Hand-over after the visit to the state uniform workshops

They cut cloth on flatbed machines and are tendering for a cutter head that takes bigger round blades: a driven rotary-knife head without its own motor, 300 a year. The lowest compliant price wins, so aim for a works cost of 420 euro. We are a small turning and milling shop. Tooling for the job is capped at 5,000 euro, and one fitter builds the heads.

**Holder (fixed).** Tube 32 mm inside, 40 mm outside, seat 26 mm deep. One M5 countersunk screw passes through it 13 mm from the mouth. The motor carries half a size 7 jaw coupling, 14 mm across, its jaw roots just over 40 mm inside the mouth and its jaws 3.8 mm apart for the spider's legs. The spider must come out with the head. The strongest motor gives 310 W at 6,000 rpm (0.5 N m), the fastest turns at 13,000 rpm with less torque. Either direction can be set. Motors brake at every stop.

**Blade (fixed).** Up to 90 mm across, 8 mm bore, 0.63 mm thick. The machine steers about the tube's axis, so the blade must lie within 0.5 mm of it. They want 30 mm of blade below the head.

**Room and mass.** The head and blade must turn inside a 100 mm circle and reach no more than 100 mm from tube mouth to underside. Mass without blade: 600 g at most.

**Loads.** 50 N up on the blade, a 100 N sideways knock at the foot, 50 N on the coupling when plugging in.

**Duty.** Two shifts in a dry hall full of lint. Full power lasts five minutes at most, then light cutting. 3,000 running hours between overhauls.

**Service.** Operators change blades at the machine with hand tools. The workshops overhaul heads themselves, so bearings must be ordinary stock sizes from more than one supplier.

---

**The blade stands where the shaft wants to be**

The motor's axis is vertical, the blade's is horizontal, and the blade's plane must contain the motor's axis. With the spindle 10 mm above the underside, a 90 mm blade reaches 35 mm below the head and 55 mm up inside it. No shaft can run straight down to the spindle.

Moving the blade aside fails at once: room for even an 8 mm shaft puts it over 4 mm off the steering axis, against 0.5 mm allowed. A vertical shaft beside the blade needs one gear pair to step across and another to turn the corner, the second down where lint is thickest.

So the drive turns the corner above the blade, with mitre gears 65.5 mm above the underside, then runs down beside it over 55.5 mm. A spur train over that distance takes four wheels of 18.5 mm, with two more shafts to carry and grease. A toothed belt does it dry, with two pulleys and an idler.

**Turning the corner**

Gears this small need hardened teeth, and we turn and mill, so I buy a spiral mitre pair: module 0.8, 20 teeth, 3.7 mm face. At a mean radius of 6.7 mm, 0.493 N m puts 74 N on the teeth. I estimate about 980 MPa of contact stress with service factors, to be proved on test.

The spiral teeth also thrust along their shafts: 60 N on the input and 13 N on the countershaft when driving, changing places when the motor brakes. The countershaft is therefore held both ways, between a housing shoulder and a shim under the cover, picked for 0.02 to 0.07 mm of float. Input shaft and spindle are each located by one bearing; their tail bearings float under wave washers.

Keys carry the torque. On a 6 mm seat, 0.5 N m / 3 mm is 167 N; over 0.8 x 4 mm of key flank that is 52 MPa. The seat sees 12 MPa of twist and 31 MPa of bending, 112 MPa together at a notch factor of 3; hardened 42CrMo4 endures some 400.

**Bearings that last 3,000 hours**

Every bearing has an 8 mm bore, in three stock sizes. The countershaft's front bearing carries the largest radial load. Gear and belt press it down with 126 N and the teeth push it sideways with 108 N, about 166 N together. A 698, rated near 2.24 kN, gives (2240/166)³ million turns, or some 6,800 hours at 6,000 rpm. The input's 698, thrust included, carries no more. An MR148, near 0.8 kN, would last about 300 hours there, so it serves only at the tails and in the idler.

The spindle's 688 sees about 95 N: 50 N x 34.5/24.9 from the blade plus 70 N x 9/24.9 from the belt. Rated near 1.25 kN, it lasts some 6,300 hours, or 2,900 at 13,000 rpm. The tail bearing's 0.56 x 45 N (belt) + 1.7 x 23 N (preload) = 64 N gives 5,400 hours, but 2,500 at 13,000 rpm. At 13,000 rpm rubbing seals would add heat, so all seals are non-contact. A brass dust ring, 0.2 mm clear of the turning hub, keeps lint from the front bearing.

**A stock belt on fixed centres**

Two 16-tooth, 3 mm pitch pulleys at 55.5 mm need 159 mm of belt. The stock length is 162 mm, so it slips on with 3 mm of slack. Sliding the spindle to tension it would lose the accurately bored blade seat. Instead a 16 mm idler presses on the back of the slack span. Its eccentric takes up 1.6 mm in half a turn.

Full torque is a pull of 0.493 / 0.00764 = 65 N. Set to 35 N a span, the slack side keeps about 3 N. I expect 0.6 to 0.75 N m from this 12 mm belt, to be confirmed.

The belt must be tensioned with the cover off, so the tail bearings of countershaft and spindle sit in a separate doweled plate. Bearings in the cover would save a piece but hide the idler.

**Holding and changing the blade**

A hardened ring pressed on the spindle gives the blade its face. A brass disc and an M5 screw with a 3 mm socket clamp it. The thread is right-handed, and on a round nose a blade slipping backwards would turn disc and screw together and undo it. As the motor can be set either way and brakes at every stop, the blade could come off at speed. So the spindle's nose has two flats, 7 mm apart, and the disc's bore fits them; the blade still centres on the arcs between. Half of a slipping blade's torque goes through the disc. If a loose screw lets the blade slip at 0.5 N m, 0.25 N m on 1 mm of flat is about 100 MPa at the edges, which brass bears.

The drag doesn't tighten the screw either, so the instructions give the operators 2 N m to tighten it to, with a torque key. At a friction of 0.15 the screw then pulls 2 N m / 1.23 mm = 1.6 kN, and the blade's two faces, gripped at a mean radius of 5 mm, hold 2 x 0.15 x 1,600 N x 5 mm = 2.4 N m. Cutting takes 0.5 N m. Braking a 60 g carbide blade from 13,000 rpm takes 2.4 N m only if it stops within 0.5 x 0.06 kg x (0.045 m)² x 1,361 rad/s / 2.4 N m = 34 ms, for which the motor would have to brake with nearly five times its full torque. A jam could still make the blade slip. The disc's half, 1.2 N m, is then about 500 MPa at the edges and can dent the brass, so a disc with marked flats must be replaced. The flats' 0.05 mm of play would also let a slipping blade ease the screw by 1.5 degrees, which on so short a screw could cost much of its pull, so that torque matters. The motor must still turn anticlockwise seen from above, which keeps the idler on the belt's slack span.

Two screws release the guard. The recess round the ring opens downwards, so a 3 mm pin or a slim 11 mm spanner can hold the ring.

The guard's slot is 4.5 mm wide and ends in a 3.2 mm wide arch of 46 mm radius, 1 mm outside the blade. Two M3 screws hold the guard. A 100 N knock at the foot's lowest point prises about its seat: 100 x 52.3 / (2 x 3.0) = 872 N a screw, on 5 mm of thread in aluminium, or 173 MPa where an A2-70 screw bears 450. The price of the arch is walls of only about 0.9 mm beside those screw holes.

**Plugging into the holder**

The shank is 32 mm by 26 mm, with a 40 mm collar and a radial M5 thread. It is a separate turned piece: as part of the housing, its bearing seats would have to be bored in an awkward block. A spigot, a dowel and three M3 screws from below join them.

The head's coupling jaws leave 3.65 mm for the spider's 3.95 mm legs. That squeezes them 0.30 mm against 0.15 mm in the holder, so the spider stays with the head. The head has no cables or hoses.

**What 300 a year and 420 euro allow**

A die for the housing would break the tooling cap, so housing, cover, plate and guard are milled from 6061-T6 and anodised. The housing takes six set-ups and is probably the dearest piece; both its cross-shaft bearing seats and the plate's dowel holes are cut in one of them. Shafts are 42CrMo4, turned, hardened and ground. Pulleys are 7075-T6, both alike. Lock rings and spacers are free-cutting stainless bar. The only mould is a small two-plate one for the TPU spider, a wearing part that will sell as a spare.

**Building and overhauling it**

1. Build the input shaft into the shank, with its lock ring and gear.
2. Build countershaft, spindle and idler as units.
3. Fit dust ring, spindle and lock ring from the belt side, then press on the fixing ring.
4. Screw on the shank and turn the countershaft into mesh.
5. Fit pulleys, slack belt, tail bearings and plate, then set the idler.
6. Pick the end shim, close the cover, fit the coupling, then the blade clamp and guard.

Gears are greased through a side screw. The screws of cover, guard and grease hole are plain and greased; those of the drive and shank have thread-locker. Shim picking needs a gauge and care, which the workshops must be taught.

**Check against the brief**

- Holder fit: met for tube and screw; the spider ends 40.1 mm inside the mouth, so the buyer must say how far over 40 mm the jaw roots lie. Spider staying with the head: to be tested.
- Blade within 0.5 mm of the axis: met at nominal sizes; its faces lie 0.43 mm and 0.2 mm either side. The outer face has only 0.07 mm to spare, so the tolerances have to be added up, run-out at the rim included, and proved on the first heads.
- 30 mm below the head: met, 35 mm. The low spindle leaves a 1 mm floor under the belt room.
- 100 mm circle: met; the cover's corner turns at 41 mm radius, the blade at 45 mm.
- 100 mm height: met, 86.5 mm.
- 600 g: met; the pieces add up to nearly 500 g, above my first estimate of 450 g.
- 0.5 N m at 6,000 rpm: met by calculation for shafts, keys and bearings; gears and belt to be tested. 13,000 rpm: to be tested.
- Five minutes at full power: to be tested. With 15% lost, 46 W warms 0.5 kg of aluminium and steel by about 7 K a minute, 35 K in all. Full power without a break could reach 46 / 0.6 = 77 K, as the closed block sheds only some 0.6 W/K.
- Blade, foot and coupling loads: met by calculation. A 698 with a static 0.9 kN takes the coupling's 50 N.
- Braking: met by calculation for thrust and clamp. Above 2 x 35 N x 7.64 mm = 0.53 N m a belt span goes slack, so the braking torque must be asked. Thrust is held both ways, the clamp disc is locked to the spindle, and the clamp holds 2.4 N m. Its grip in reverse and under hard braking is to be tested before any head leaves us.
- 3,000 hours: met by calculation for the bearings at 6,000 rpm; missed at a constant 13,000 rpm unless the spindle's tail gets a softer wave washer and the blade is pressed with less than 50 N on average, as in light cutting; long running at 13,000 rpm, belt, gears and lint protection to be tested.
- Blade change with hand tools: met. Stock bearings: met.
- Works cost, tooling cap and one fitter's time: not costed; all three must be added up before we tender. Milling from bar, bought gears, a stock belt and repeated pieces serve them.

design.py (build123d, millimetres) builds the pieces and their assembly, and ends with product, the parts list, where each made piece names the folder of its shop programs. Its other words: bodies: what moves as one, the first standing still; joins: how the copies of a body hold; joints: a tree, each at 0 in the pose drawn; flexible: thin and springy; couples: gears, screws, belts and cables; order: each copy with the way it comes from, and how far; show: about six seconds of the product at work; stands: false if it is held, hung or bolted down; mounted: what a wall, door or bench holds; part_of: the larger machine; yearly: how many are made in a year; spec: the ratings, loads, sizes and flows of such a product; lead: screwed in along its way; tools: tool points with their payload; tolerances: datums, sizes and fits that matter, by piece. Part 1 of 2:

FILE: design.py
"""Cutter head for a driven rotary knife, for round blades up to 90 mm.

The holder's motor drives the jaw coupling. A pair of mitre gears turns the drive across, and a toothed belt under
the end cover takes it down, past the blade slot, to the spindle. z runs up the shank, x along the spindle.
The input runs anticlockwise, seen from above: the belt's
slack span, with its idler, is on the side of +y. Input shaft and spindle are located by the bearing next to gear or blade;
their tail bearings float under wave washers, which preload both. The countershaft is shut in between the housing's shoulder
and a shim under the cover, as its gear's thrust turns round when the motor brakes. Each pulley runs between its shaft's bearings."""
import math

from build123d import *


# ---- Outline shared by housing, cover and guard
BODY_R = 20
HEIGHT = 79.5
KEEL_R, KEEL_ANGLE = 20, 35  # the underside: a rounded V
STEP_Z, SEAT_X = HEIGHT - 19, 1.5  # the step that takes the guard
END_X = 30
EDGE, LEAD_IN = 0.3, 0.5

# ---- Axes
SPINDLE_Z = 10
CENTRES = 55.5
COUNTER_Z, MIDDLE_Z = SPINDLE_Z + CENTRES, SPINDLE_Z + CENTRES / 2

# ---- Standard parts
TAP_DRILL = {2: 1.6, 2.5: 2.05, 3: 2.5, 4: 3.3, 5: 4.2}
CAP_HEAD = {2: (3.8, 1.5), 3: (5.5, 2.5)}  # ISO 4762: head, key
BUTTON_HEAD = {2.5: (4.7, 1.4, 1.5), 4: (7.6, 2.2, 2.5)}  # ISO 7380: head, height, key
SUNK_HEAD_D, PULLEY_SCREW, PLATE_SCREW, IDLER_SCREW = 6.72, 8, 10, 25  # ISO 10642, M3: head and lengths
M3_CLOSE, M3_CLEAR, M3_BORE, M3_SINK = 3.2, 3.4, 6, 6.8
SHAFT_D = 8  # the bore of every bearing; all have non-contact seals
GEAR_BEARING_D, GEAR_BEARING_W, GEAR_BEARING_RING = 19, 6, 11.5  # 698
BLADE_BEARING_D, BLADE_BEARING_W, BLADE_BEARING_RING = 16, 5, 10.6  # 688
TAIL_BEARING_D, TAIL_BEARING_W, TAIL_BEARING_RING = 14, 4, 9.8  # MR148, in the idler too
BALL_SHARE = 0.6  # of a bearing's section
JOURNAL = SHAFT_D + 0.005  # k5; the outer rings slide into H7 bores
PUSH_SEAT = SHAFT_D - 0.01  # for what comes off with the belt: a push fit, clamped from the end
RING_SEAT_D = 9.6  # what bears on a tail bearing's inner ring
WAVE_BORE, WAVE_D, WAVE_T, WAVE_FREE, WAVE_GAP, WAVES = 11, 13.8, 0.2, 1.35, 0.9, 3  # 23 N in its gap, 11 N with the narrowest bearings
END_SHIM_BORE, END_FLOAT = 11, 0.05  # behind the countershaft's tail bearing, on its outer ring only
END_SHIM_T = WAVE_GAP - END_FLOAT  # nominal: picked with that ring pressed in, to leave the shaft 0.02 to 0.07 of end float
DOWEL_D, DOWEL_L = 2.5, 8  # ISO 2338
DOWEL_TIGHT, DOWEL_FREE = DOWEL_D - 0.02, DOWEL_D + 0.03  # each dowel is tight in the housing
DOWEL_DEPTH = DOWEL_L / 2
KEY_W, KEY_L, KEYSEAT_DEPTH, KEYWAY_DEPTH = 2, 6, 1.2, 1  # DIN 6885
SLIP, LOOSE = 0.02, 0.05  # clearances on a diameter

# ---- Lock rings: each clamps a locating bearing's outer ring on its shoulder, whatever that ring's width
INPUT_LOCK_D, SPINDLE_LOCK_D, LOCK_PITCH = 20, 17, 0.75  # fine threads
LOCK_L, LOCK_NOSE_L, LOCK_WALL, LOCK_SLOT_W, LOCK_SLOT_DEPTH = 5.2, 2, 2, 3, 1.2
LOCK_THREAD_STOP, LOCK_CORE_STOP = 1.5, 0.3  # how far the female thread and its core end from the bearing

# ---- Housing
POCKET_X, POCKET_W, POCKET_R, POCKET_DEPTH = 19.7, 14, 3, 4.5
FAR_POCKET_DEPTH = 2  # the same pockets are in the far side, over the idler's room
UPPER_POCKET_Z, UPPER_POCKET_H = 52.8, 23
LOWER_POCKET_Z, LOWER_POCKET_H = 29.8, 12
PLUG_X, PLUG_Z, PLUG_BOSS_R, BOSS_BLEND = 13.5, UPPER_POCKET_Z, 3.8, 3
PLUG_THREAD, PLUG_DRILL = 8, 22
LABEL_X, LABEL_Z, LABEL_W, LABEL_H, LABEL_DEPTH = 14.6, 72, 27, 8.6, 0.5
TOP_HOLE_X, TOP_HOLE_Y, TOP_THREAD, TOP_DRILL = 19, 17.2, 5, 6
TOP_HOLES = [(TOP_HOLE_X, side * TOP_HOLE_Y) for side in (-1, 1)]
RECESS_W, RECESS_X = 23.5, 5  # room for the fixing ring, open below for the tool that holds it
LIP_D, LIP_X = 13, 6
SPIGOT_D, SPIGOT_H, SPIGOT_ROOM, CHAMBER_D, CHAMBER_Z = 26, 3, 3.5, 22, 67.5
GEAR_ROOM_D, GEAR_ROOM_X = 17.4, 2.8  # the counter gear passes it on its shaft
DUCT_D, DUCT_X, DUCT_Z = 5, 10.4, 51  # grease duct from the plug to the gears
CAVITY_W, CAVITY_X = 18, 18  # belt room
SPAN_W, SPAN_INSET, IDLER_ROOM_D = 19, 8, 19.4  # wider above the keel, and round the idler's swing
ENTRY_D = 20  # the countershaft's front bearing passes here on the way to its seat
SHANK_PCD, SHANK_GRIP = 32, 4.5  # three screws from below, and their length in the collar
SHANK_SCREWS = [(SHANK_PCD / 2 * math.cos(math.radians(a)), SHANK_PCD / 2 * math.sin(math.radians(a))) for a in (60, -60, 180)]
LONG_SCREW_BORE = 6.2
LONG_SCREW, SHORT_SCREW = 35, 20
LONG_SEAT_Z, SHORT_SEAT_Z = HEIGHT + SHANK_GRIP - LONG_SCREW, HEIGHT + SHANK_GRIP - SHORT_SCREW
MOUTH_D, MOUTH_DEPTH = 4.2, 6  # opens the long screw holes at the top
SHANK_DOWEL_R, SHANK_DOWEL_ANGLE = 16.5, 120
SHANK_DOWEL = (SHANK_DOWEL_R * math.cos(math.radians(SHANK_DOWEL_ANGLE)), SHANK_DOWEL_R * math.sin(math.radians(SHANK_DOWEL_ANGLE)))

# ---- End cover
COVER_T, COVER_SIDE_T, COVER_SEAT = 8.5, 5.5, 4
COVER_FLAT_W, COVER_WALL = 16, 1.2
COVER_SCREW_Y, COVER_SCREW_ROWS = 15, (20.5, 67.5)
COVER_SCREWS = [(side * COVER_SCREW_Y, z) for z in COVER_SCREW_ROWS for side in (-1, 1)]
COVER_THREAD, COVER_DRILL = 8, 9.5
COVER_DOWELS = [(-14, 74.5), (14, 14)]
COVER_FLOOR_X = END_X + COVER_T - COVER_WALL

# ---- Bearing plate: carries both tail bearings, so that the belt is tensioned with the cover off
PLATE_GAP, PLATE_W, PLATE_CLEAR = 0.3, 17.2, 2.6  # its room in the cover, its width, and its height over the housing
PLATE_T = COVER_T - COVER_WALL - PLATE_GAP
FOOT_T, FOOT_IN, FOOT_OUT, FOOT_L, FOOT_R, FOOT_ROOT_R = 4.8, 9.4, 17, 37, 5, 2.8  # beside the tight span
FOOT_Z = sum(COVER_SCREW_ROWS) / 2
FOOT_Y, FOOT_SCREW_PITCH, FOOT_DOWEL_PITCH = -12.8, 16, 29
PLATE_SCREWS = [(FOOT_Y, FOOT_Z + way * FOOT_SCREW_PITCH / 2) for way in (-1, 1)]
FOOT_DOWEL_Y = -SPAN_W / 2 - 1.5 * DOWEL_D  # 1.5 d from the belt room's wall
PLATE_DOWELS = [(FOOT_DOWEL_Y, FOOT_Z + way * FOOT_DOWEL_PITCH / 2) for way in (-1, 1)]
PLATE_THREAD, PLATE_DRILL = 6.2, 7.2
BAY_Y, BAY_L, BAY_INSET, BAY_R = -2.5, 16, 5, 6  # leaves the idler and the slack span open

# ---- Guard
SLOT_X, ROOF_Z = -3, 52.3
ARCH_R, ARCH_X = 46, -1.7  # clears a 90 mm blade, and leaves solid metal under the screw heads
FLAT_X, SWEEP_R, SWEEP_Z = -15, 10, 39.5
GUARD_SCREW_Y, GUARD_SCREW_X = 17.2, -3.5
GUARD_SCREW_Z = 55.3
GUARD_SCREWS = [(side * GUARD_SCREW_Y, GUARD_SCREW_Z) for side in (-1, 1)]
GUARD_THREAD, GUARD_DRILL = 5.8, 6.6
HEAD_ROOM_D, HEAD_ROOM_DEPTH = 17.5, 5.2  # round the blade screw

# ---- Shank: 32 g6 for the holder's tube, locked by one M5 countersunk screw
COLLAR_H, SHANK_D, SHANK_L = 7, 32, 26
SHANK_TOP = COLLAR_H + SHANK_L
LOCK_Z, LOCK_SINK = COLLAR_H + SHANK_L / 2, 6.2  # radial M5 on the cover's side
COLLAR_THREAD, COLLAR_DRILL = 5.3, 6.1
WELL_D, WELL_DEPTH, SHANK_LIP_D, SHANK_LIP_Z = 16, 1, 11, 31
LOWER_BEARING_Z = LOCK_L - SPIGOT_H + 0.2  # the lock ring lies just inside the spigot
UPPER_BEARING_Z = SHANK_LIP_Z - WAVE_GAP - TAIL_BEARING_W

# ---- Jaw coupling, size 7
HUB_D, HUB_L, HUB_Z, JAW_H, JAW_ANGLE = 14, 7, 112, 6.5, 10
INPUT_ANGLE = JAW_ANGLE - 90  # the way that the input shaft's keys look: opposite the hub's slit
HUB_BORE, JAW_BORE, SLIT_W, CLAMP_Y, CLAMP_SEAT, CLAMP_BORE, CLAMP_CLEAR = 6, 8, 0.6, 4.9, 2.6, 4.2, 2.4  # ISO 273 clearance before the slit, thread only behind it
SPIDER_D, SPIDER_H, SPIDER_CORE, LEG_W, SPIDER_DRAFT = 13.7, 6, 7.2, 3.95, 1
SPIDER_HOLE = 4.4
JAW_GAP = 3.65  # the holder's jaws leave 3.8 for a leg: these grip twice as hard, and the spider stays on the head
PIP_D, PIP_H, PIP_R = 1.8, 0.8, 5.3

# ---- Spiral mitre gears, measured along each axis from the point where the axes meet; each is keyed, and clamped by a screw in its shaft's end
MODULE, GEAR_TEETH, GEAR_FACE, SPIRAL, PRESSURE, BACKLASH = 0.8, 20, 3.7, 35, 20, 0.08
GEAR_BORE, GEAR_HUB_D, GEAR_FRONT, GEAR_BACK = 6, 12, 5.6, 12
SHIM_T = 0.5  # nominal: picked by the gauged depth of the bearing's face, before the gear goes on
GEAR_SCREW_D, GEAR_SCREW, GEAR_THREAD, GEAR_DRILL = 2.5, 6, 6, 7
WASHER_BORE, WASHER_D, WASHER_T = 2.7, 8, 0.8  # DIN 9021
GEAR_SHOULDER = GEAR_BACK + SHIM_T

# ---- Pulleys and belt 162-3GT-12: 0.6 to 0.75 N m on these pulleys at 6,000 rpm
BELT_PITCH, BELT_TEETH, BELT_W, PULLEY_TEETH = 3, 54, 12, 16
PITCH_R = PULLEY_TEETH * BELT_PITCH / (2 * math.pi)
PULLEY_R = PITCH_R - 0.38
GROOVE_R, GROOVE_DEPTH, GROOVE_TIP_R = 0.9, 1.2, 0.3  # the 3GT groove as one arc
BELT_BACK, BELT_TOOTH_H, BELT_TOOTH_R = 1.25, 1.15, 0.85
PULLEY_L, PULLEY_LEAD = 12.4, 0.4
FLANGE_D, FLANGE_T, FLANGE_RIM, FLANGE_L = 17, 0.6, 0.35, 0.8
CAP_T, CAP_BOSS_L, CAP_HOLE = 0.6, 0.7, 4.6
TAIL_X = COVER_FLOOR_X - WAVE_GAP - TAIL_BEARING_W
PULLEY_X = TAIL_X - FLANGE_L - PULLEY_L
SPINDLE_ANGLE = 180 / PULLEY_TEETH  # the tight span leaves the lower pulley half a tooth round

# ---- Idler on the belt's back. Half a turn of its eccentric takes up 1.6 mm of belt; it is drawn at the middle of that.
# Set to 35 N a span, where the belt between idler and pulley sounds 720 Hz. Without the idler the belt is 3 mm slack, and slips on.
IDLER_D, IDLER_L, IDLER_Y, THROW = 16, 12.8, 7.6, 1.2
IDLER_SEAT, IDLER_SEAT_BAND = TAIL_BEARING_D - 0.015, [-0.008, 0.01]  # N7, as its outer rings turn
RIB_BORE, RIB_PLAY = 12.6, 0.2  # the roller's rib lies between the outer rings, and is so much narrower than the spacer
IDLER_WASHER_D, IDLER_WASHER_T, IDLER_GAP = 10, 4, 1  # the washer reaches into the roller, and holds it off the floor
IDLER_WASHER_BORE = SHAFT_D - 0.03  # 0.02 tight on the stem: the idler goes in as one closed unit
ECCENTRIC_AF, ECCENTRIC_NOSE_L = 10, 0.3
IDLER_THREAD, IDLER_DRILL = 9.2, 10.2
IDLER_X, IDLER_PIVOT = CAVITY_X + IDLER_GAP, (IDLER_Y, MIDDLE_Z + THROW)
IDLER_INSET = IDLER_WASHER_T - IDLER_GAP
IDLER_SPACER = IDLER_L - IDLER_INSET - 2 * TAIL_BEARING_W
ECCENTRIC_HEAD = END_X + FOOT_T - IDLER_X - IDLER_L

# ---- Shafts
RELIEF_W, RELIEF_DEPTH = 0.9, 0.2  # grinding relief at each shoulder
CLAMP_GAP = 0.2  # a shaft or step ends so far inside what is clamped on it
SHOULDER_D, SPACER_BORE = 10.4, 8.1
INPUT_BODY_D = 10
INPUT_LOWER = HEIGHT + LOWER_BEARING_Z + GEAR_BEARING_W - COUNTER_Z
INPUT_UPPER = HEIGHT + UPPER_BEARING_Z - COUNTER_Z
INPUT_SPACER = INPUT_LOWER - GEAR_BEARING_W - GEAR_SHOULDER
HUB_SHOULDER = HUB_Z - COUNTER_Z  # the jaw hub stands on it
INPUT_END = HUB_SHOULDER + HUB_L + 0.5
HUB_KEY_AT, GEAR_KEY_AT, KEY_X = HUB_SHOULDER + HUB_L / 2, (GEAR_FRONT + GEAR_BACK) / 2, PULLEY_X + PULLEY_L / 2
SHAFT_END_X = TAIL_X + TAIL_BEARING_W - CAP_BOSS_L - EDGE
END_SINK, END_THREAD, END_DRILL = 4.2, 7.5, 9
DUST_RING_T, DUST_GAP, DUST_RELIEF_D = 1, 0.2, 13.5  # the gap runs all round the fixing ring's hub and past the bearing's seal
FRONT_BEARING_X = LIP_X + DUST_RING_T
SPINDLE_COLLAR_X = FRONT_BEARING_X + BLADE_BEARING_W

# ---- Blade clamp, for blades of 8 mm bore and 0.63 mm thickness between ring and disc
BLADE_FACE_X = 0.2
BLADE_BORE = 8
NOSE_X, NOSE_THREAD, NOSE_DRILL = -1.8, 9, 11  # the nose centres the disc with or without a blade
NOSE_FLATS, DISC_CORNER_R = 7, 0.5  # two flats keep the disc from turning; a 1 mm cutter reaches its bore's corners
RING_D, RING_T, RING_ANGLE = 19, 4.5, 125
RING_BORE, RING_L = BLADE_BORE - SLIP, FRONT_BEARING_X - BLADE_FACE_X  # 0.025 tight; its hub stops on the bearing's inner ring
RING_FLATS, RING_FACE_T, RING_ROOT_R, PIN_D, PIN_DEPTH = 11, 1.3, 0.5, 3, 4.5
DISC_D, DISC_T, DISC_HUB_D, DISC_HUB_L = 16, 1.7, 11, 0.6
DISC_L = DISC_T + DISC_HUB_L
SCREW_FLANGE_D, SCREW_FLANGE_T = 15.5, 1
SCREW_CROWN_D, SCREW_HEAD_H, SCREW_L = 8, 3.8, 8
SCREW_RELIEF_D, SCREW_RELIEF_L, SOCKET_AF, SOCKET_DEPTH, SOCKET_DRILL = 3.9, 1.6, 3, 2.2, 2.6


# ---- Sketches
def broken(corners):
    """Points (r, z) of a half section; a third number chamfers that corner."""
    points = []
    for before, corner, after in zip(corners[-1:] + corners[:-1], corners, corners[1:] + corners[:1]):
        here = corner[:2]
        if len(corner) == 2:
            points.append(here)
            continue
        for other in (before[:2], after[:2]):
            share = corner[2] / math.dist(here, other)
            points.append(tuple(a + (b - a) * share for a, b in zip(here, other)))
    return points


def half_section(corners):
    with BuildSketch(Plane.XZ) as section:
        Polygon(*broken(corners), align=None)
    return section.sketch


def relief(d, shoulder, way):
    """Corners from a shoulder's root, through its relief groove, onto the journal that lies that way."""
    root, end = d / 2 - RELIEF_DEPTH, shoulder + way * RELIEF_W
    return [(root, shoulder), (root, end), (d / 2, end)][::way]


def end_outline(top):
    """Housing, cover and guard along x: flat sides over the rounded V."""
    slope = math.radians(KEEL_ANGLE)
    y, z = KEEL_R * math.sin(slope), KEEL_R * (1 - math.cos(slope))
    knee = z + (BODY_R - y) * math.tan(slope)
    with BuildSketch() as outline:
        with BuildLine():
            Polyline((y, z), (BODY_R, knee), (BODY_R, top), (-BODY_R, top), (-BODY_R, knee), (-y, z))
            ThreePointArc((-y, z), (0, 0), (y, z))
        make_face()
    return outline.sketch


def plan_outline(end):
    """Housing and guard from above: a half round that runs into flat sides."""
    with BuildSketch() as outline:
        with BuildLine():
            Polyline((0, -BODY_R), (end, -BODY_R), (end, BODY_R), (0, BODY_R))
            ThreePointArc((0, BODY_R), (-BODY_R, 0), (0, -BODY_R))
        make_face()
    return outline.sketch


def pocket_outlines():
    with BuildSketch() as pockets:
        with Locations((POCKET_X, UPPER_POCKET_Z)):
            RectangleRounded(POCKET_W, UPPER_POCKET_H, POCKET_R)
        with Locations((PLUG_X, PLUG_Z)):
            Circle(PLUG_BOSS_R, mode=Mode.SUBTRACT)
        fillet([v for v in pockets.vertices() if abs(v.Y - PLUG_Z) < PLUG_BOSS_R and v.X < PLUG_X], BOSS_BLEND)
        with Locations((POCKET_X, LOWER_POCKET_Z)):
            RectangleRounded(POCKET_W, LOWER_POCKET_H, POCKET_R)
    return pockets.sketch


def label_outline():
    with BuildSketch() as label:
        with Locations((LABEL_X, LABEL_Z)):
            RectangleRounded(LABEL_W, LABEL_H, POCKET_R)
    return label.sketch


def belt_room(width, inset=0):
    """From the countershaft down to the spindle, or to so far above it."""
    with BuildSketch() as room:
        with Locations((0, MIDDLE_Z + inset / 2)):
            SlotCenterToCenter(CENTRES - inset, width, rotation=90)
    return room.sketch


def foot_room():
    """In the cover, for the bearing plate's foot on one side and the idler on the other."""
    with BuildSketch() as room:
        add(belt_room(CAVITY_W))
        with Locations((0, FOOT_Z)):
            RectangleRounded(2 * (FOOT_OUT + PLATE_GAP), FOOT_L + 2 * PLATE_GAP, FOOT_R + PLATE_GAP)
        fillet([v for v in room.vertices() if abs(abs(v.X) - CAVITY_W / 2) < 0.01 and abs(v.Y - FOOT_Z) < FOOT_L / 2 + 1], FOOT_ROOT_R - PLATE_GAP)
    return room.sketch


def plate_outline():
    with BuildSketch() as outline:
        add(belt_room(PLATE_W))
        with Locations((0, FOOT_Z)):
            RectangleRounded(FOOT_OUT, FOOT_L, FOOT_R, align=(Align.MAX, Align.CENTER))
        Polygon((PLATE_W / 2, SPINDLE_Z + BAY_INSET), (PLATE_W / 2, COUNTER_Z - BAY_INSET), (BAY_Y, MIDDLE_Z + BAY_L / 2), (BAY_Y, MIDDLE_Z - BAY_L / 2),
                align=None, mode=Mode.SUBTRACT)
        roots = [v for v in outline.vertices() if abs(v.X + PLATE_W / 2) < 0.01 and abs(abs(v.Y - FOOT_Z) - FOOT_L / 2) < 0.01]
        fillet(roots, FOOT_ROOT_R)
        fillet([v for v in outline.vertices() if abs(v.X - BAY_Y) < 0.01], BAY_R)
    return outline.sketch


def on_x_face(x, spots, way=1):
    """Planes at the spots (y, z) of a face that looks along x, that way."""
    return [Plane((x, y, z), z_dir=(way, 0, 0)) for y, z in spots]


# ---- Body
def body_blank(end, top):
    """What housing and guard are cut from, with the edges of its top and its end face broken."""
    with BuildPart() as lengthwise:
        extrude(Plane.YZ.offset(-BODY_R - 1) * end_outline(top), end + BODY_R + 1)
        chamfer(lengthwise.faces().sort_by(Axis.X)[-1].edges(), EDGE)
    with BuildPart() as blank:
        extrude(Plane.XY.offset(-1) * plan_outline(end), top + 1)
        chamfer(blank.faces().sort_by(Axis.Z)[-1].edges(), EDGE)
        add(lengthwise.part, mode=Mode.INTERSECT)
    return blank.part


def make_housing():
    with BuildPart() as housing:
        add(body_blank(END_X, HEIGHT))
        with Locations((SEAT_X, 0, STEP_Z)):
            Box(2 * BODY_R, 3 * BODY_R, HEIGHT, align=(Align.MAX, Align.CENTER, Align.MAX), mode=Mode.SUBTRACT)
        # Side pockets, label recess and the lubricant hole
        for side, depth in ((1, POCKET_DEPTH), (-1, FAR_POCKET_DEPTH)):
            extrude(Plane.XZ.offset(side * BODY_R) * pocket_outlines(), depth, dir=(0, side, 0), mode=Mode.SUBTRACT)
        extrude(Plane.XZ.offset(BODY_R) * label_outline(), LABEL_DEPTH, dir=(0, 1, 0), mode=Mode.SUBTRACT)
        sides = housing.faces().filter_by(Axis.Y).sort_by(Axis.Y)
        chamfer([e for face in (sides[0], sides[-1]) for rim in face.inner_wires() for e in rim.edges()], EDGE)
        with Locations(Plane((PLUG_X, -BODY_R, PLUG_Z), z_dir=(0, -1, 0))):
            Hole(4 / 2, PLUG_THREAD)
            Hole(TAP_DRILL[4] / 2, PLUG_DRILL)
        # Top: gear chamber, grease duct, dowel, tapped holes and the shank's screws
        with Locations((0, 0, HEIGHT)):
            CounterBoreHole(CHAMBER_D / 2, SPIGOT_D / 2, SPIGOT_ROOM, HEIGHT - CHAMBER_Z)
        chamfer(housing.faces().sort_by(Axis.Z)[-1].inner_wires().edges(), LEAD_IN)
        with Locations((DUCT_X, 0, HEIGHT)):
            Hole(DUCT_D / 2, HEIGHT - DUCT_Z)
        with Locations((*SHANK_DOWEL, HEIGHT)):
            CounterSinkHole(DOWEL_TIGHT / 2, DOWEL_D / 2 + EDGE, DOWEL_DEPTH, 90)
        with Locations(*[(x, y, HEIGHT) for x, y in TOP_HOLES]):
            Hole(3 / 2, TOP_THREAD)
            Hole(TAP_DRILL[3] / 2, TOP_DRILL)
        with Locations(*[(x, y, HEIGHT) for x, y in SHANK_SCREWS]):
            Hole(M3_CLOSE / 2)
        with Locations(*[(x, y, HEIGHT) for x, y in SHANK_SCREWS[:2]]):
            Hole(MOUTH_D / 2, MOUTH_DEPTH)
        for (x, y), d, seat in zip(SHANK_SCREWS, (LONG_SCREW_BORE, LONG_SCREW_BORE, M3_BORE), (LONG_SEAT_Z, LONG_SEAT_Z, SHORT_SEAT_Z)):
            with Locations((x, y, 0)):
                Cylinder(d / 2, seat, align=(Align.CENTER, Align.CENTER, Align.MIN), mode=Mode.SUBTRACT)
        # End face: belt room, bearing seats, tapped holes and dowels
        with BuildSketch(Plane.YZ.offset(CAVITY_X)):
            add([belt_room(CAVITY_W), belt_room(SPAN_W, SPAN_INSET)])
            with Locations(IDLER_PIVOT):
                Circle(IDLER_ROOM_D / 2)
            with Locations((0, COUNTER_Z)):
                Circle(ENTRY_D / 2)
        extrude(amount=END_X - CAVITY_X, mode=Mode.SUBTRACT)
        with Locations(*on_x_face(CAVITY_X, [(0, COUNTER_Z)])):
            CounterSinkHole(GEAR_BEARING_D / 2, GEAR_BEARING_D / 2 + EDGE, CAVITY_X - GEAR_SHOULDER, 90)
            Hole(GEAR_ROOM_D / 2, CAVITY_X - GEAR_ROOM_X)
        with Locations(*on_x_face(CAVITY_X, [(0, SPINDLE_Z)])):
            Hole(SPINDLE_LOCK_D / 2, CAVITY_X - SPINDLE_COLLAR_X - LOCK_THREAD_STOP)
            Hole((SPINDLE_LOCK_D - LOCK_PITCH) / 2, CAVITY_X - SPINDLE_COLLAR_X - LOCK_CORE_STOP)
            Hole(BLADE_BEARING_D / 2, CAVITY_X - LIP_X)
            Hole(LIP_D / 2, CAVITY_X - SEAT_X)
        for x, spots, thread, drill in ((CAVITY_X, [IDLER_PIVOT], IDLER_THREAD, IDLER_DRILL), (END_X, PLATE_SCREWS, PLATE_THREAD, PLATE_DRILL),
                                        (END_X, COVER_SCREWS, COVER_THREAD, COVER_DRILL)):
            with Locations(*on_x_face(x, spots)):
                Hole(3 / 2, thread)
                Hole(TAP_DRILL[3] / 2, drill)
        with Locations(*on_x_face(END_X, COVER_DOWELS + PLATE_DOWELS)):
            CounterSinkHole(DOWEL_TIGHT / 2, DOWEL_D / 2 + EDGE, DOWEL_DEPTH, 90)
        # Guard seat: recess for the fixing ring, and the guard's threads
        with BuildSketch(Plane.YZ.offset(SEAT_X)):
            SlotCenterToCenter(2 * SPINDLE_Z, RECESS_W, rotation=90)
        extrude(amount=RECESS_X - SEAT_X, mode=Mode.SUBTRACT)
        with Locations(*on_x_face(SEAT_X, GUARD_SCREWS, -1)):
            Hole(3 / 2, GUARD_THREAD)
            Hole(TAP_DRILL[3] / 2, GUARD_DRILL)
    return housing.part


def make_end_cover():
    """Its inner face lies on x = 0."""
    with BuildPart() as cover:
        extrude(Plane.YZ * end_outline(HEIGHT), COVER_T)
        chamfer(cover.faces().sort_by(Axis.X)[0].edges(), EDGE)
        with BuildSketch():
            Polygon((COVER_SIDE_T, -BODY_R), (COVER_T, -BODY_R), (COVER_T, -COVER_FLAT_W / 2), align=None)
            mirror(about=Plane.XZ)
        extrude(amount=HEIGHT, mode=Mode.SUBTRACT)
        extrude(Plane.YZ * belt_room(CAVITY_W), COVER_T - COVER_WALL, mode=Mode.SUBTRACT)
        extrude(Plane.YZ * foot_room(), FOOT_T + PLATE_GAP, mode=Mode.SUBTRACT)
        with Locations(*on_x_face(COVER_T, COVER_SCREWS)):
            CounterBoreHole(M3_CLEAR / 2, M3_BORE / 2, COVER_T - COVER_SEAT)
        with Locations(*on_x_face(0, COVER_DOWELS, -1)):
            CounterSinkHole(DOWEL_FREE / 2, DOWEL_D / 2 + EDGE, DOWEL_DEPTH + 0.5, 90)
    return cover.part


def make_bearing_plate():
    """Its foot stands on x = 0; the rest bridges the belt."""
    with BuildPart() as plate:
        extrude(Plane.YZ * plate_outline(), PLATE_T, dir=(1, 0, 0))
        with Locations((0, -FOOT_IN, 0)):
            Box(PLATE_CLEAR, BODY_R, HEIGHT, align=Align.MIN, mode=Mode.SUBTRACT)
        with Locations((FOOT_T, -PLATE_W / 2, 0)):
            Box(PLATE_T, BODY_R, HEIGHT, align=(Align.MIN, Align.MAX, Align.MIN), mode=Mode.SUBTRACT)
        for x, way in ((PLATE_CLEAR, -1), (PLATE_T, 1)):
            with Locations(*on_x_face(x, [(0, SPINDLE_Z), (0, COUNTER_Z)], way)):
                CounterSinkHole(TAIL_BEARING_D / 2, TAIL_BEARING_D / 2 + EDGE, counter_sink_angle=90)
        with Locations(*on_x_face(FOOT_T, PLATE_SCREWS)):
            CounterSinkHole(M3_CLEAR / 2, M3_SINK / 2, counter_sink_angle=90)
        with Locations(*on_x_face(0, PLATE_DOWELS, -1)):
            CounterSinkHole(DOWEL_FREE / 2, DOWEL_D / 2 + EDGE, counter_sink_angle=90)
    return plate.part


def make_guard():
    with BuildPart() as guard:
        add(body_blank(SEAT_X, STEP_Z))
        with BuildSketch(Plane.YZ.offset(SLOT_X)):
            Rectangle(3 * BODY_R, 2 * ROOF_Z)
        with BuildSketch(Plane.YZ.offset(ARCH_X)):
            with Locations((0, SPINDLE_Z)):
                Circle(ARCH_R)
        extrude(amount=BODY_R, mode=Mode.SUBTRACT)
        with BuildSketch(Plane.XZ):
            with Locations((FLAT_X - SWEEP_R, 0)):
                SlotCenterToCenter(2 * SWEEP_Z, 2 * SWEEP_R, rotation=90)
        extrude(amount=BODY_R, both=True, mode=Mode.SUBTRACT)
        with Locations(*on_x_face(SLOT_X, [(0, SPINDLE_Z)])):
            Hole(HEAD_ROOM_D / 2, HEAD_ROOM_DEPTH)
        with Locations(*on_x_face(-BODY_R, GUARD_SCREWS, -1)):
            CounterBoreHole(M3_CLOSE / 2, M3_BORE / 2, BODY_R + GUARD_SCREW_X)
    return guard.part


SHANK_SPIGOT_END = [((SPIGOT_D - SLIP) / 2, -SPIGOT_H, LEAD_IN), ((SPIGOT_D - SLIP) / 2, 0), (BODY_R, 0, EDGE)]
SHANK_HOLDER_END = [(BODY_R, COLLAR_H, EDGE), *relief(SHANK_D - SLIP, COLLAR_H, 1), ((SHANK_D - SLIP) / 2, SHANK_TOP, LEAD_IN)]
SHANK_WELL = [(WELL_D / 2, SHANK_TOP, EDGE), (WELL_D / 2, SHANK_TOP - WELL_DEPTH), (SHANK_LIP_D / 2, SHANK_TOP - WELL_DEPTH)]
SHANK_BORE = [
    (SHANK_LIP_D / 2, SHANK_LIP_Z), (TAIL_BEARING_D / 2, SHANK_LIP_Z), (TAIL_BEARING_D / 2, LOWER_BEARING_Z + GEAR_BEARING_W, LEAD_IN),
    (GEAR_BEARING_D / 2, LOWER_BEARING_Z + GEAR_BEARING_W), (GEAR_BEARING_D / 2, LOWER_BEARING_Z),
    ((INPUT_LOCK_D - LOCK_PITCH) / 2, LOWER_BEARING_Z - LOCK_CORE_STOP), ((INPUT_LOCK_D - LOCK_PITCH) / 2, -SPIGOT_H)]
SHANK_THREAD = SPIGOT_H + LOWER_BEARING_Z - LOCK_THREAD_STOP


def make_shank():
    """The collar's underside lies on z = 0."""
    with BuildPart() as shank:
        revolve(half_section(SHANK_SPIGOT_END + SHANK_HOLDER_END + SHANK_WELL + SHANK_BORE), Axis.Z)
        with Locations(Plane((0, 0, -SPIGOT_H), z_dir=(0, 0, -1))):
            Hole(INPUT_LOCK_D / 2, SHANK_THREAD)
        for x, y in SHANK_SCREWS:
            with Locations(Plane((x, y, 0), z_dir=(0, 0, -1))):
                Hole(3 / 2, COLLAR_THREAD)
                Hole(TAP_DRILL[3] / 2, COLLAR_DRILL)
        with Locations(Plane((*SHANK_DOWEL, 0), z_dir=(0, 0, -1))):
            CounterSinkHole(DOWEL_FREE / 2, DOWEL_D / 2 + EDGE, DOWEL_DEPTH + 0.5, 90)
        with Locations(*on_x_face(SHANK_D / 2, [(0, LOCK_Z)])):
            CounterSinkHole(5 / 2, LOCK_SINK / 2, SHANK_D / 2, 90)
    return shank.part


# ---- Coupling
def make_jaw_hub():
    with BuildPart() as hub:
        Cylinder(HUB_D / 2, HUB_L + JAW_H, align=(Align.CENTER, Align.CENTER, Align.MIN))
        chamfer(hub.edges().filter_by(GeomType.CIRCLE), EDGE)
        with BuildSketch(Plane.XY.offset(HUB_L)):
            Circle(JAW_BORE / 2)
            with PolarLocations(0, 2, 45):
                Rectangle(HUB_D, HUB_D, align=(Align.MIN, Align.MIN))
            with PolarLocations(0, 2, 45, 180):
                Rectangle(2 * HUB_D, JAW_GAP)
        extrude(amount=JAW_H, mode=Mode.SUBTRACT)
        with Locations(Plane.XY.reverse()):
            CounterSinkHole(HUB_BORE / 2, HUB_BORE / 2 + EDGE, HUB_L, 90)
        # The key carries the torque; one slit, drawn shut by an M2 screw, takes up the play
        Box(KEY_W, HUB_BORE / 2 + KEYWAY_DEPTH, HUB_L, align=(Align.CENTER, Align.MAX, Align.MIN), mode=Mode.SUBTRACT)
        Box(SLIT_W, HUB_D, 2 * HUB_L + 2, align=(Align.CENTER, Align.MIN, Align.CENTER), mode=Mode.SUBTRACT)
        with Locations(*on_x_face(-HUB_D / 2, [(CLAMP_Y, HUB_L / 2)], -1)):
            CounterBoreHole(CLAMP_CLEAR / 2, CLAMP_BORE / 2, HUB_D / 2 - CLAMP_SEAT, HUB_D / 2)
            Hole(2 / 2)
    return hub.part


def make_spider():
    """Four legs, drafted from the parting at z = 0; pips on alternate legs keep the two hubs apart."""
    with BuildPart() as spider:
        with BuildSketch() as star:
            with PolarLocations(0, 2, 45, 180):
                Rectangle(2 * SPIDER_D, LEG_W)
            Circle(SPIDER_D / 2, mode=Mode.INTERSECT)
            Circle(SPIDER_CORE / 2)
            fillet([v for v in star.vertices() if abs(v.X) > 0.1 and abs(v.Y) > 0.1], 0.5)
            Circle(SPIDER_HOLE / 2, mode=Mode.SUBTRACT)
        extrude(amount=SPIDER_H / 2)
        draft(spider.faces().filter_by(Axis.Z, reverse=True), Plane.XY, SPIDER_DRAFT)
        mirror(about=Plane.XY)
        for way, angle in ((1, 45), (-1, 135)):
            with BuildSketch(Plane.XY.offset(way * SPIDER_H / 2)):
                with PolarLocations(PIP_R, 2, angle):
                    Circle(PIP_D / 2)
            extrude(amount=way * PIP_H, taper=10)
    return spider.part


# ---- Shafts
GEAR_END, GEAR_STEP = GEAR_FRONT + CLAMP_GAP, GEAR_SHOULDER + CLAMP_GAP
GEAR_SEAT = [(0, GEAR_END), ((GEAR_BORE - SLIP) / 2, GEAR_END, EDGE), ((GEAR_BORE - SLIP) / 2, GEAR_STEP), (JOURNAL / 2, GEAR_STEP, 0.2)]
HUB_SEAT = [(JOURNAL / 2, HUB_SHOULDER, 0.2), ((HUB_BORE - SLIP) / 2, HUB_SHOULDER), ((HUB_BORE - SLIP) / 2, INPUT_END, EDGE), (0, INPUT_END)]
TAIL_END = [(PUSH_SEAT / 2, SHAFT_END_X, EDGE), (0, SHAFT_END_X)]
COUNTER_COLLAR_X, FLANGE_X = GEAR_SHOULDER + GEAR_BEARING_W, PULLEY_X - FLANGE_L
INPUT_SECTION = [
    *GEAR_SEAT, *relief(JOURNAL, INPUT_LOWER, -1), (INPUT_BODY_D / 2, INPUT_LOWER), (INPUT_BODY_D / 2, INPUT_UPPER), *relief(JOURNAL, INPUT_UPPER, 1), *HUB_SEAT]
COUNTER_SECTION = [
    *GEAR_SEAT, *relief(JOURNAL, COUNTER_COLLAR_X, -1), (SHOULDER_D / 2, COUNTER_COLLAR_X), (SHOULDER_D / 2, PULLEY_X), *relief(PUSH_SEAT, PULLEY_X, 1), *TAIL_END]
SPINDLE_SECTION = [
    (0, NOSE_X), ((BLADE_BORE - SLIP) / 2, NOSE_X, EDGE), ((BLADE_BORE - SLIP) / 2, BLADE_FACE_X + EDGE), (JOURNAL / 2, BLADE_FACE_X + EDGE),
    *relief(JOURNAL, SPINDLE_COLLAR_X, -1), (SHOULDER_D / 2, SPINDLE_COLLAR_X), (SHOULDER_D / 2, FLANGE_X), (PUSH_SEAT / 2, FLANGE_X), *TAIL_END]


def keyseat(shaft_d, at, length=KEY_L):
    with BuildSketch(Plane.YZ.offset(shaft_d / 2 - KEYSEAT_DEPTH)) as seat:
        with Locations((0, at)):
            SlotOverall(length, KEY_W, rotation=90)
    return seat.sketch


# Each keyseat: the shaft's diameter, its middle and its length; a gear's runs out through the end, where the washer closes it
GEAR_KEYSEAT, HUB_KEYSEAT, PULLEY_KEYSEAT = (GEAR_BORE, GEAR_KEY_AT - KEY_W / 2, KEY_L + KEY_W), (HUB_BORE, HUB_KEY_AT, KEY_L), (SHAFT_D, KEY_X, KEY_L)
GEAR_END_FACE = Plane((0, 0, GEAR_END), z_dir=(0, 0, -1))


def make_input_shaft():
    with BuildPart() as shaft:
        revolve(half_section(INPUT_SECTION), Axis.Z)
        for seat in (GEAR_KEYSEAT, HUB_KEYSEAT):
            extrude(keyseat(*seat), KEY_W, dir=(1, 0, 0), mode=Mode.SUBTRACT)
        with Locations(GEAR_END_FACE):
            Hole(GEAR_SCREW_D / 2, GEAR_THREAD)
            Hole(TAP_DRILL[GEAR_SCREW_D] / 2, GEAR_DRILL)
    return shaft.part


def make_countershaft():
    with BuildPart() as shaft:
        revolve(half_section(COUNTER_SECTION), Axis.Z)
        for seat in (GEAR_KEYSEAT, PULLEY_KEYSEAT):
            extrude(keyseat(*seat), KEY_W, dir=(1, 0, 0), mode=Mode.SUBTRACT)
        with Locations(GEAR_END_FACE):
            Hole(GEAR_SCREW_D / 2, GEAR_THREAD)
            Hole(TAP_DRILL[GEAR_SCREW_D] / 2, GEAR_DRILL)
        with Locations((0, 0, SHAFT_END_X)):
            CounterSinkHole(3 / 2, END_SINK / 2, END_THREAD, 90)
            Hole(TAP_DRILL[3] / 2, END_DRILL)
    return shaft.part


def make_spindle():
    """It goes in from the belt's side with its front bearing on; then it stands on its tail while the fixing ring is pressed on."""
    with BuildPart() as spindle:
        revolve(half_section(SPINDLE_SECTION), Axis.Z)
        extrude(keyseat(*PULLEY_KEYSEAT), KEY_W, dir=(1, 0, 0), mode=Mode.SUBTRACT)
        # Two flats on the nose lock the clamp disc; they end just inside the fixing ring's chamfer
        with BuildSketch(Plane.XY.offset(NOSE_X)):
            Circle(BLADE_BORE)
            Rectangle(3 * BLADE_BORE, NOSE_FLATS, mode=Mode.SUBTRACT)
        extrude(amount=BLADE_FACE_X + CLAMP_GAP - NOSE_X, mode=Mode.SUBTRACT)
        with Locations((0, 0, SHAFT_END_X)):
            CounterSinkHole(3 / 2, END_SINK / 2, END_THREAD, 90)
            Hole(TAP_DRILL[3] / 2, END_DRILL)
        with Locations(Plane((0, 0, NOSE_X), z_dir=(0, 0, -1))):
            Hole(5 / 2, NOSE_THREAD)  # right-handed, as the shop's taps are
            Hole(TAP_DRILL[5] / 2, NOSE_DRILL)
    return spindle.part


def ring_section(inner, outer, length, edge=0.2):
    return [(inner / 2, 0, edge), (outer / 2, 0, edge), (outer / 2, length, edge), (inner / 2, length, edge)]


def make_input_spacer():
    """Between the input gear's shim and the lower bearing's inner ring."""
    with BuildPart() as spacer:
        revolve(half_section(ring_section(SPACER_BORE, SHOULDER_D, INPUT_SPACER)), Axis.Z)
    return spacer.part


def lock_section(thread_d, bearing_d):
    nose, bore = bearing_d / 2 - LOOSE, thread_d / 2 - LOCK_WALL
    return [(bore, 0, 0.2), (nose, 0, 0.2), (nose, LOCK_NOSE_L), (thread_d / 2, LOCK_NOSE_L + thread_d / 2 - nose), (thread_d / 2, LOCK_L), (bore, LOCK_L)]


def make_lock_ring(thread_d, bearing_d):
    """Its nose bears on the outer ring at z = 0; a tube spanner fits the slots."""
    with BuildPart() as ring:
        revolve(half_section(lock_section(thread_d, bearing_d)), Axis.Z)
        with Locations((0, 0, LOCK_L)):
            Box(2 * thread_d, LOCK_SLOT_W, 2 * LOCK_SLOT_DEPTH, mode=Mode.SUBTRACT)
    return ring.part


def make_input_lock_ring():
    return make_lock_ring(INPUT_LOCK_D, GEAR_BEARING_D)


def make_spindle_lock_ring():
    return make_lock_ring(SPINDLE_LOCK_D, BLADE_BEARING_D)


DUST_NOSE_L = LIP_X - RECESS_X
DUST_SECTION = [
    (SHOULDER_D / 2 + DUST_GAP, -DUST_NOSE_L), ((LIP_D - 2 * LOOSE) / 2, -DUST_NOSE_L, 0.2), ((LIP_D - 2 * LOOSE) / 2, 0), ((BLADE_BEARING_D - LOOSE) / 2, 0, EDGE),
    ((BLADE_BEARING_D - LOOSE) / 2, DUST_RING_T), (DUST_RELIEF_D / 2, DUST_RING_T), (DUST_RELIEF_D / 2, DUST_RING_T - DUST_GAP), (SHOULDER_D / 2 + DUST_GAP, DUST_RING_T - DUST_GAP)]


def make_dust_ring():
    """Runs close round the fixing ring's hub, and keeps lint from the front bearing."""
    with BuildPart() as ring:
        revolve(half_section(DUST_SECTION), Axis.Z)
    return ring.part


# ---- Belt drive
def pulley_outline():
    with BuildSketch() as teeth:
        Circle(PULLEY_R)
        with PolarLocations(PULLEY_R - GROOVE_DEPTH + GROOVE_R, PULLEY_TEETH):
            Circle(GROOVE_R, mode=Mode.SUBTRACT)
        fillet([v for v in teeth.vertices() if math.hypot(v.X, v.Y) > PULLEY_R - 0.01], GROOVE_TIP_R)
    return teeth.sketch


def make_pulley():
    with BuildPart() as pulley:
        revolve(half_section(ring_section(SHAFT_D, 2 * PULLEY_R, PULLEY_L, PULLEY_LEAD)), Axis.Z)
        with BuildSketch():
            Circle(FLANGE_D / 2)
            add(pulley_outline(), mode=Mode.SUBTRACT)
        extrude(amount=PULLEY_L, mode=Mode.SUBTRACT)
        Box(SHAFT_D / 2 + KEYWAY_DEPTH, KEY_W, PULLEY_L, align=(Align.MIN, Align.CENTER, Align.MIN), mode=Mode.SUBTRACT)
    return pulley.part


FLANGE_SECTION = [
    (SHAFT_D / 2, 0, 0.2), (PULLEY_R, 0), (FLANGE_D / 2, FLANGE_T - FLANGE_RIM), (FLANGE_D / 2, FLANGE_T), (RING_SEAT_D / 2, FLANGE_T), (RING_SEAT_D / 2, FLANGE_L), (SHAFT_D / 2, FLANGE_L)]


def make_pulley_flange():
    """Lies on the pulley at z = 0, and flares away from the belt."""
    with BuildPart() as flange:
        revolve(half_section(FLANGE_SECTION), Axis.Z)
    return flange.part


CAP_BOSS_D = SHAFT_D - SLIP
CAP_SECTION = [(0, -CAP_BOSS_L), (CAP_BOSS_D / 2, -CAP_BOSS_L), (CAP_BOSS_D / 2, 0), (RING_SEAT_D / 2, 0), (RING_SEAT_D / 2, CAP_T, 0.2), (0, CAP_T)]


def make_pulley_cap():
    """Its screw clamps tail bearing, flanges and pulley against the shaft's collar."""
    with BuildPart() as cap:
        revolve(half_section(CAP_SECTION), Axis.Z)
        with Locations((0, 0, CAP_T)):
            CounterSinkHole(CAP_HOLE / 2, M3_SINK / 2, counter_sink_angle=90)
    return cap.part


RIB_TOP = IDLER_L - TAIL_BEARING_W
RIB_FOOT = RIB_TOP - IDLER_SPACER + RIB_PLAY
ROLLER_SECTION = [
    *ring_section(IDLER_SEAT, IDLER_D, IDLER_L), (IDLER_SEAT / 2, RIB_TOP), (RIB_BORE / 2, RIB_TOP), (RIB_BORE / 2, RIB_FOOT), (IDLER_SEAT / 2, RIB_FOOT)]


def make_idler_roller():
    """Its rib holds it on the bearings both ways. The outer one stops on the rib; the inner one is pressed by both its rings until it meets the spacer."""
    with BuildPart() as roller:
        revolve(half_section(ROLLER_SECTION), Axis.Z)
    return roller.part


def make_idler_spacer():
    """Between the inner rings of the idler's bearings."""
    with BuildPart() as spacer:
        revolve(half_section(ring_section(SPACER_BORE, IDLER_WASHER_D, IDLER_SPACER)), Axis.Z)
    return spacer.part


def make_idler_washer():
    """Pressed on the end of the eccentric's stem, up to the inner ring: it shuts in the bearings, and is the idler's foot."""
    with BuildPart() as washer:
        revolve(half_section(ring_section(IDLER_WASHER_BORE, IDLER_WASHER_D, IDLER_WASHER_T)), Axis.Z)
    return washer.part


ECCENTRIC_L = IDLER_L + IDLER_GAP / 2
ECCENTRIC_STEM = [(0, -ECCENTRIC_L), (PUSH_SEAT / 2, -ECCENTRIC_L, EDGE), (PUSH_SEAT / 2, 0), (RING_SEAT_D / 2, 0), (RING_SEAT_D / 2, ECCENTRIC_NOSE_L), (0, ECCENTRIC_NOSE_L)]


def make_idler_eccentric():
    """A spanner turns it about its screw. The stem ends short of the floor, so the screw squeezes head, inner rings, spacer and washer on it."""
    with BuildPart() as eccentric:
        revolve(half_section(ECCENTRIC_STEM), Axis.Z)
        extrude(hexagon(ECCENTRIC_AF, ECCENTRIC_NOSE_L), ECCENTRIC_HEAD - ECCENTRIC_NOSE_L)
        with Locations((THROW, 0, ECCENTRIC_HEAD)):
            CounterSinkHole(M3_CLOSE / 2, M3_SINK / 2, counter_sink_angle=90)
    return eccentric.part


def belt_line(r):
    """The belt's way at that radius from the pulleys' axes, begun over the upper one: down the tight span, and up past the idler."""
    reach = PULLEY_R + BELT_BACK + IDLER_D / 2
    wrap = math.degrees(math.asin(reach / math.hypot(CENTRES / 2, IDLER_Y)) - math.atan(IDLER_Y / (CENTRES / 2)))
    with BuildLine() as line:
        top = CenterArc((0, 0), r, 0, 90)
        lower = CenterArc((-CENTRES, 0), r, 90, 180 + wrap)
        idler = CenterArc((-CENTRES / 2, -IDLER_Y), reach - r, 90 + wrap, -2 * wrap)
        upper = CenterArc((0, 0), r, 270 - wrap, 90 + wrap)
        spans = [Line(a @ 1, b @ 0) for a, b in ((top, lower), (lower, idler), (idler, upper))]
    return Wire([curve.edge() for curve in (top, spans[0], lower, spans[1], idler, spans[2], upper)])


def make_belt():
    """The upper pulley's axis is z; the belt hangs along -x."""
    path, back, land = belt_line(PITCH_R), belt_line(PULLEY_R + BELT_BACK), belt_line(PULLEY_R)
    teeth = [Location(path @ (k / BELT_TEETH), (path % (k / BELT_TEETH)).get_signed_angle(Vector(0, 1, 0))) for k in range(BELT_TEETH)]
    with BuildPart() as belt:
        with BuildSketch():
            make_face(back.edges())
            make_face(land.edges(), mode=Mode.SUBTRACT)
            with Locations(*teeth):
                with Locations((PULLEY_R - PITCH_R - BELT_TOOTH_H, 0)):
                    SlotOverall(2 * BELT_TOOTH_H, 2 * BELT_TOOTH_R, align=(Align.MIN, Align.CENTER))
        extrude(amount=BELT_W, dir=(0, 0, 1))
    return belt.part


# ---- Blade clamp
RING_SECTION = [(RING_BORE / 2, 0, EDGE), (RING_D / 2, 0, EDGE), (RING_D / 2, RING_T, EDGE), (SHOULDER_D / 2, RING_T), (SHOULDER_D / 2, RING_L, 0.2), (RING_BORE / 2, RING_L, EDGE)]


def make_fixing_ring():
    """The blade lies against its face z = 0. For a blade change a 3 mm pin in one of its holes holds it, or a slim 11 mm spanner, through the recess."""
    with BuildPart() as ring:
        revolve(half_section(RING_SECTION), Axis.Z)
        fillet(ring.edges().filter_by(GeomType.CIRCLE).filter_by_position(Axis.Z, RING_T, RING_T).sort_by(SortBy.RADIUS)[0], RING_ROOT_R)
        with BuildSketch(Plane.XZ):
            with Locations((RING_FLATS / 2, RING_FACE_T)):
                RectangleRounded(RING_D, RING_D, RING_ROOT_R, align=Align.MIN)
            mirror(about=Plane.YZ)
        extrude(amount=RING_D, both=True, mode=Mode.SUBTRACT)
        with Locations(*[Plane((0, way * RING_D / 2, RING_T / 2), z_dir=(0, way, 0)) for way in (-1, 1)]):
            Hole(PIN_D / 2, PIN_DEPTH)
    return ring.part

DISC_SECTION = [
    (0, 0), (DISC_HUB_D / 2, 0), (DISC_HUB_D / 2, DISC_HUB_L), (DISC_D / 2, DISC_HUB_L, 0.2), (DISC_D / 2, DISC_L, 0.2), (0, DISC_L)]


def make_clamp_disc():
    """The blade screw bears on its hub, at z = 0. Its bore fits the flats of the spindle's nose, so a slipping blade can't turn the screw."""
    with BuildPart() as disc:
        revolve(half_section(DISC_SECTION), Axis.Z)
        with BuildSketch() as bore:
            Circle((BLADE_BORE + LOOSE) / 2)
            Rectangle(2 * BLADE_BORE, NOSE_FLATS + LOOSE, mode=Mode.INTERSECT)
            fillet([v for v in bore.vertices() if abs(v.Y) > 1], DISC_CORNER_R)
        extrude(amount=DISC_L, mode=Mode.SUBTRACT)
        chamfer(disc.faces().sort_by(Axis.Z)[-1].inner_wires().edges(), 0.1)
    return disc.part


BLADE_SCREW_SECTION = [
    (0, -SCREW_HEAD_H), (SCREW_CROWN_D / 2, -SCREW_HEAD_H), (SCREW_FLANGE_D / 2, -SCREW_FLANGE_T), (SCREW_FLANGE_D / 2, 0),
    (SCREW_RELIEF_D / 2, 0), (SCREW_RELIEF_D / 2, SCREW_RELIEF_L), (5 / 2, SCREW_RELIEF_L), (5 / 2, SCREW_L, 0.6), (0, SCREW_L)]


def make_blade_screw():
    with BuildPart() as screw:
        revolve(half_section(BLADE_SCREW_SECTION), Axis.Z)
        with BuildSketch(Plane.XY.offset(-SCREW_HEAD_H)):
            RegularPolygon(SOCKET_AF / 2, 6, major_radius=False)
        extrude(amount=SOCKET_DEPTH, mode=Mode.SUBTRACT)
        with Locations((0, 0, -SCREW_HEAD_H)):
            Hole(SOCKET_AF / 2, SOCKET_DRILL)
    return screw.part


# ---- Bought parts
def tooth_gap(level, hand, phase):
    """One gap of a spiral mitre gear, cut square to its axis at that level: spherical involute flanks on a log spiral."""
    cone = math.radians(45)
    outer = MODULE * GEAR_TEETH / 2 / math.sin(cone)
    base = math.asin(math.sin(cone) * math.cos(math.radians(PRESSURE)))
    root, tip = cone - math.atan(1.25 * MODULE / outer), cone + math.atan(1.3 * MODULE / outer)

    def involute(polar):
        polar = max(polar, base)
        return math.acos(math.cos(polar) / math.cos(base)) / math.sin(base) - math.acos(math.tan(base) / math.tan(polar))

    def point(polar, side):
        half = math.pi / (2 * GEAR_TEETH) + BACKLASH / (2 * MODULE * GEAR_TEETH) + involute(polar) - involute(cone)
        twist = hand * math.tan(math.radians(SPIRAL)) / math.sin(cone) * math.log(level / math.cos(polar) / outer)
        turn = phase + twist + side * half
        return Vector(level * math.tan(polar) * math.cos(turn), level * math.tan(polar) * math.sin(turn), level)

    left, right = ([point(root + (tip - root) * k / 6, side) for k in range(7)] for side in (1, -1))
    return Wire([Edge.make_spline(left), Edge.make_line(left[-1], right[-1]), Edge.make_spline(right[::-1]), Edge.make_line(right[0], left[0])])


def make_mitre_gear(hand, gap_angle):
    """The apex of its cone is the origin; one gap lies so many degrees round from the keyway."""
    pitch_r, slant = MODULE * GEAR_TEETH / 2, math.sqrt(0.5)
    toe = 1 - GEAR_FACE * slant / pitch_r
    tip = (pitch_r + MODULE * slant, pitch_r - MODULE * slant)
    heel = (GEAR_HUB_D / 2, 2 * pitch_r - GEAR_HUB_D / 2)
    front = (2 * pitch_r * toe - GEAR_FRONT, GEAR_FRONT)
    section = [(GEAR_BORE / 2, GEAR_FRONT), front, (tip[0] * toe, tip[1] * toe), tip, heel, (GEAR_HUB_D / 2, GEAR_BACK, EDGE), (GEAR_BORE / 2, GEAR_BACK, EDGE)]
    levels = [tip[1] * toe - 0.3 + k * 0.9 for k in range(6)]
    gap = Solid.make_loft([tooth_gap(level, hand, math.radians(gap_angle)) for level in levels])
    with BuildPart() as gear:
        revolve(half_section(section), Axis.Z)
        with PolarLocations(0, GEAR_TEETH):
            add(gap, mode=Mode.SUBTRACT)
        Box(GEAR_BORE / 2 + KEYWAY_DEPTH, KEY_W, GEAR_BACK, align=(Align.MIN, Align.CENTER, Align.MIN), mode=Mode.SUBTRACT)
    return gear.part


def ball_track(outer_d, width, play=0):
    """The ring that a bearing's balls sweep."""
    return Pos(0, 0, width / 2) * Solid.make_torus((outer_d + SHAFT_D) / 4, BALL_SHARE * (outer_d - SHAFT_D) / 4 + play)


def make_inner_ring(outer_d, ring_d, width):
    with BuildPart() as ring:
        revolve(half_section([(SHAFT_D / 2, 0, 0.2), (ring_d / 2, 0), (ring_d / 2, width), (SHAFT_D / 2, width, 0.2)]), Axis.Z)
        add(ball_track(outer_d, width, SLIP), mode=Mode.SUBTRACT)
    return ring.part


def make_outer_ring(outer_d, ring_d, width):
    """With its balls and both seals, which stand back from the faces."""
    seal, land, back = ring_d / 2 + 0.1, outer_d / 2 - 1.2, 0.2
    section = [(seal, back), (land, back), (land, 0), (outer_d / 2, 0, EDGE), (outer_d / 2, width, EDGE), (land, width), (land, width - back), (seal, width - back)]
    with BuildPart() as ring:
        revolve(half_section(section), Axis.Z)
        add(ball_track(outer_d, width))
    return ring.part


def make_wave_washer():
    """At its free height, hanging from z = 0: the bearing presses it down to its gap."""
    swing, turns = (WAVE_FREE - WAVE_T) / 2, [2 * math.pi * k / (8 * WAVES) for k in range(8 * WAVES)]
    rims = [Edge.make_spline([Vector(d / 2 * math.cos(t), d / 2 * math.sin(t), swing * (math.cos(WAVES * t) - 1)) for t in turns], periodic=True) for d in (WAVE_BORE, WAVE_D)]
    with BuildPart() as washer:
        add(Solid.extrude(Face.make_surface_from_curves(*rims), (0, 0, -WAVE_T)))
    return washer.part


def make_shim(inner, outer, thickness):
    with BuildPart() as shim:
        with BuildSketch():
            Circle((outer - LOOSE) / 2)
            Circle((inner + LOOSE) / 2, mode=Mode.SUBTRACT)
        extrude(amount=thickness)
    return shim.part


def make_key():
    with BuildPart() as key:
        with BuildSketch():
            SlotOverall(KEY_L, KEY_W)
        extrude(amount=KEY_W)
    return key.part


def make_dowel():
    with BuildPart() as dowel:
        Cylinder(DOWEL_D / 2, DOWEL_L, align=(Align.CENTER, Align.CENTER, Align.MIN))
        chamfer(dowel.edges().filter_by(GeomType.CIRCLE), 0.1 * DOWEL_D)
    return dowel.part


def hexagon(across_flats, z):
    with BuildSketch(Plane.XY.offset(z)) as socket:
        RegularPolygon(across_flats / 2, 6, major_radius=False)
    return socket.sketch


def make_cap_screw(d, length):
    head, key = CAP_HEAD[d]
    with BuildPart() as screw:
        revolve(half_section([(0, -length), (d / 2, -length, 0.12 * d), (d / 2, 0), (head / 2, 0), (head / 2, d, 0.1 * d), (0, d)]), Axis.Z)
        extrude(hexagon(key, d), 0.55 * d, dir=(0, 0, -1), mode=Mode.SUBTRACT)
    return screw.part


def make_button_screw(d, length):
    head, height, key = BUTTON_HEAD[d]
    with BuildPart() as screw:
        with BuildSketch(Plane.XZ):
            with BuildLine():
                rim, crown = (head / 2, 0.15 * height), (0.72 * key, height)
                Polyline(crown, (0, height), (0, -length), (0.38 * d, -length), (d / 2, 0.12 * d - length), (d / 2, 0), (head / 2, 0), rim)
                RadiusArc(rim, crown, -0.55 * head)
            make_face()
        revolve(axis=Axis.Z)
        extrude(hexagon(key, height), 0.6 * height, dir=(0, 0, -1), mode=Mode.SUBTRACT)
    return screw.part


def make_countersunk_screw(length):
    with BuildPart() as screw:
        revolve(half_section([(0, -length), (3 / 2, -length, EDGE), (3 / 2, (3 - SUNK_HEAD_D) / 2), (SUNK_HEAD_D / 2, 0), (0, 0)]), Axis.Z)
        extrude(hexagon(2, 0), 1.2, dir=(0, 0, -1), mode=Mode.SUBTRACT)
    return screw.part


def along_x(x, z, turn=0, y=0):
    """Lays a piece's z along the cross shafts; its x points up, then turns."""
    return Location(Plane((x, y, z), x_dir=(0, 0, 1), z_dir=(1, 0, 0))) * Rot(0, 0, turn)
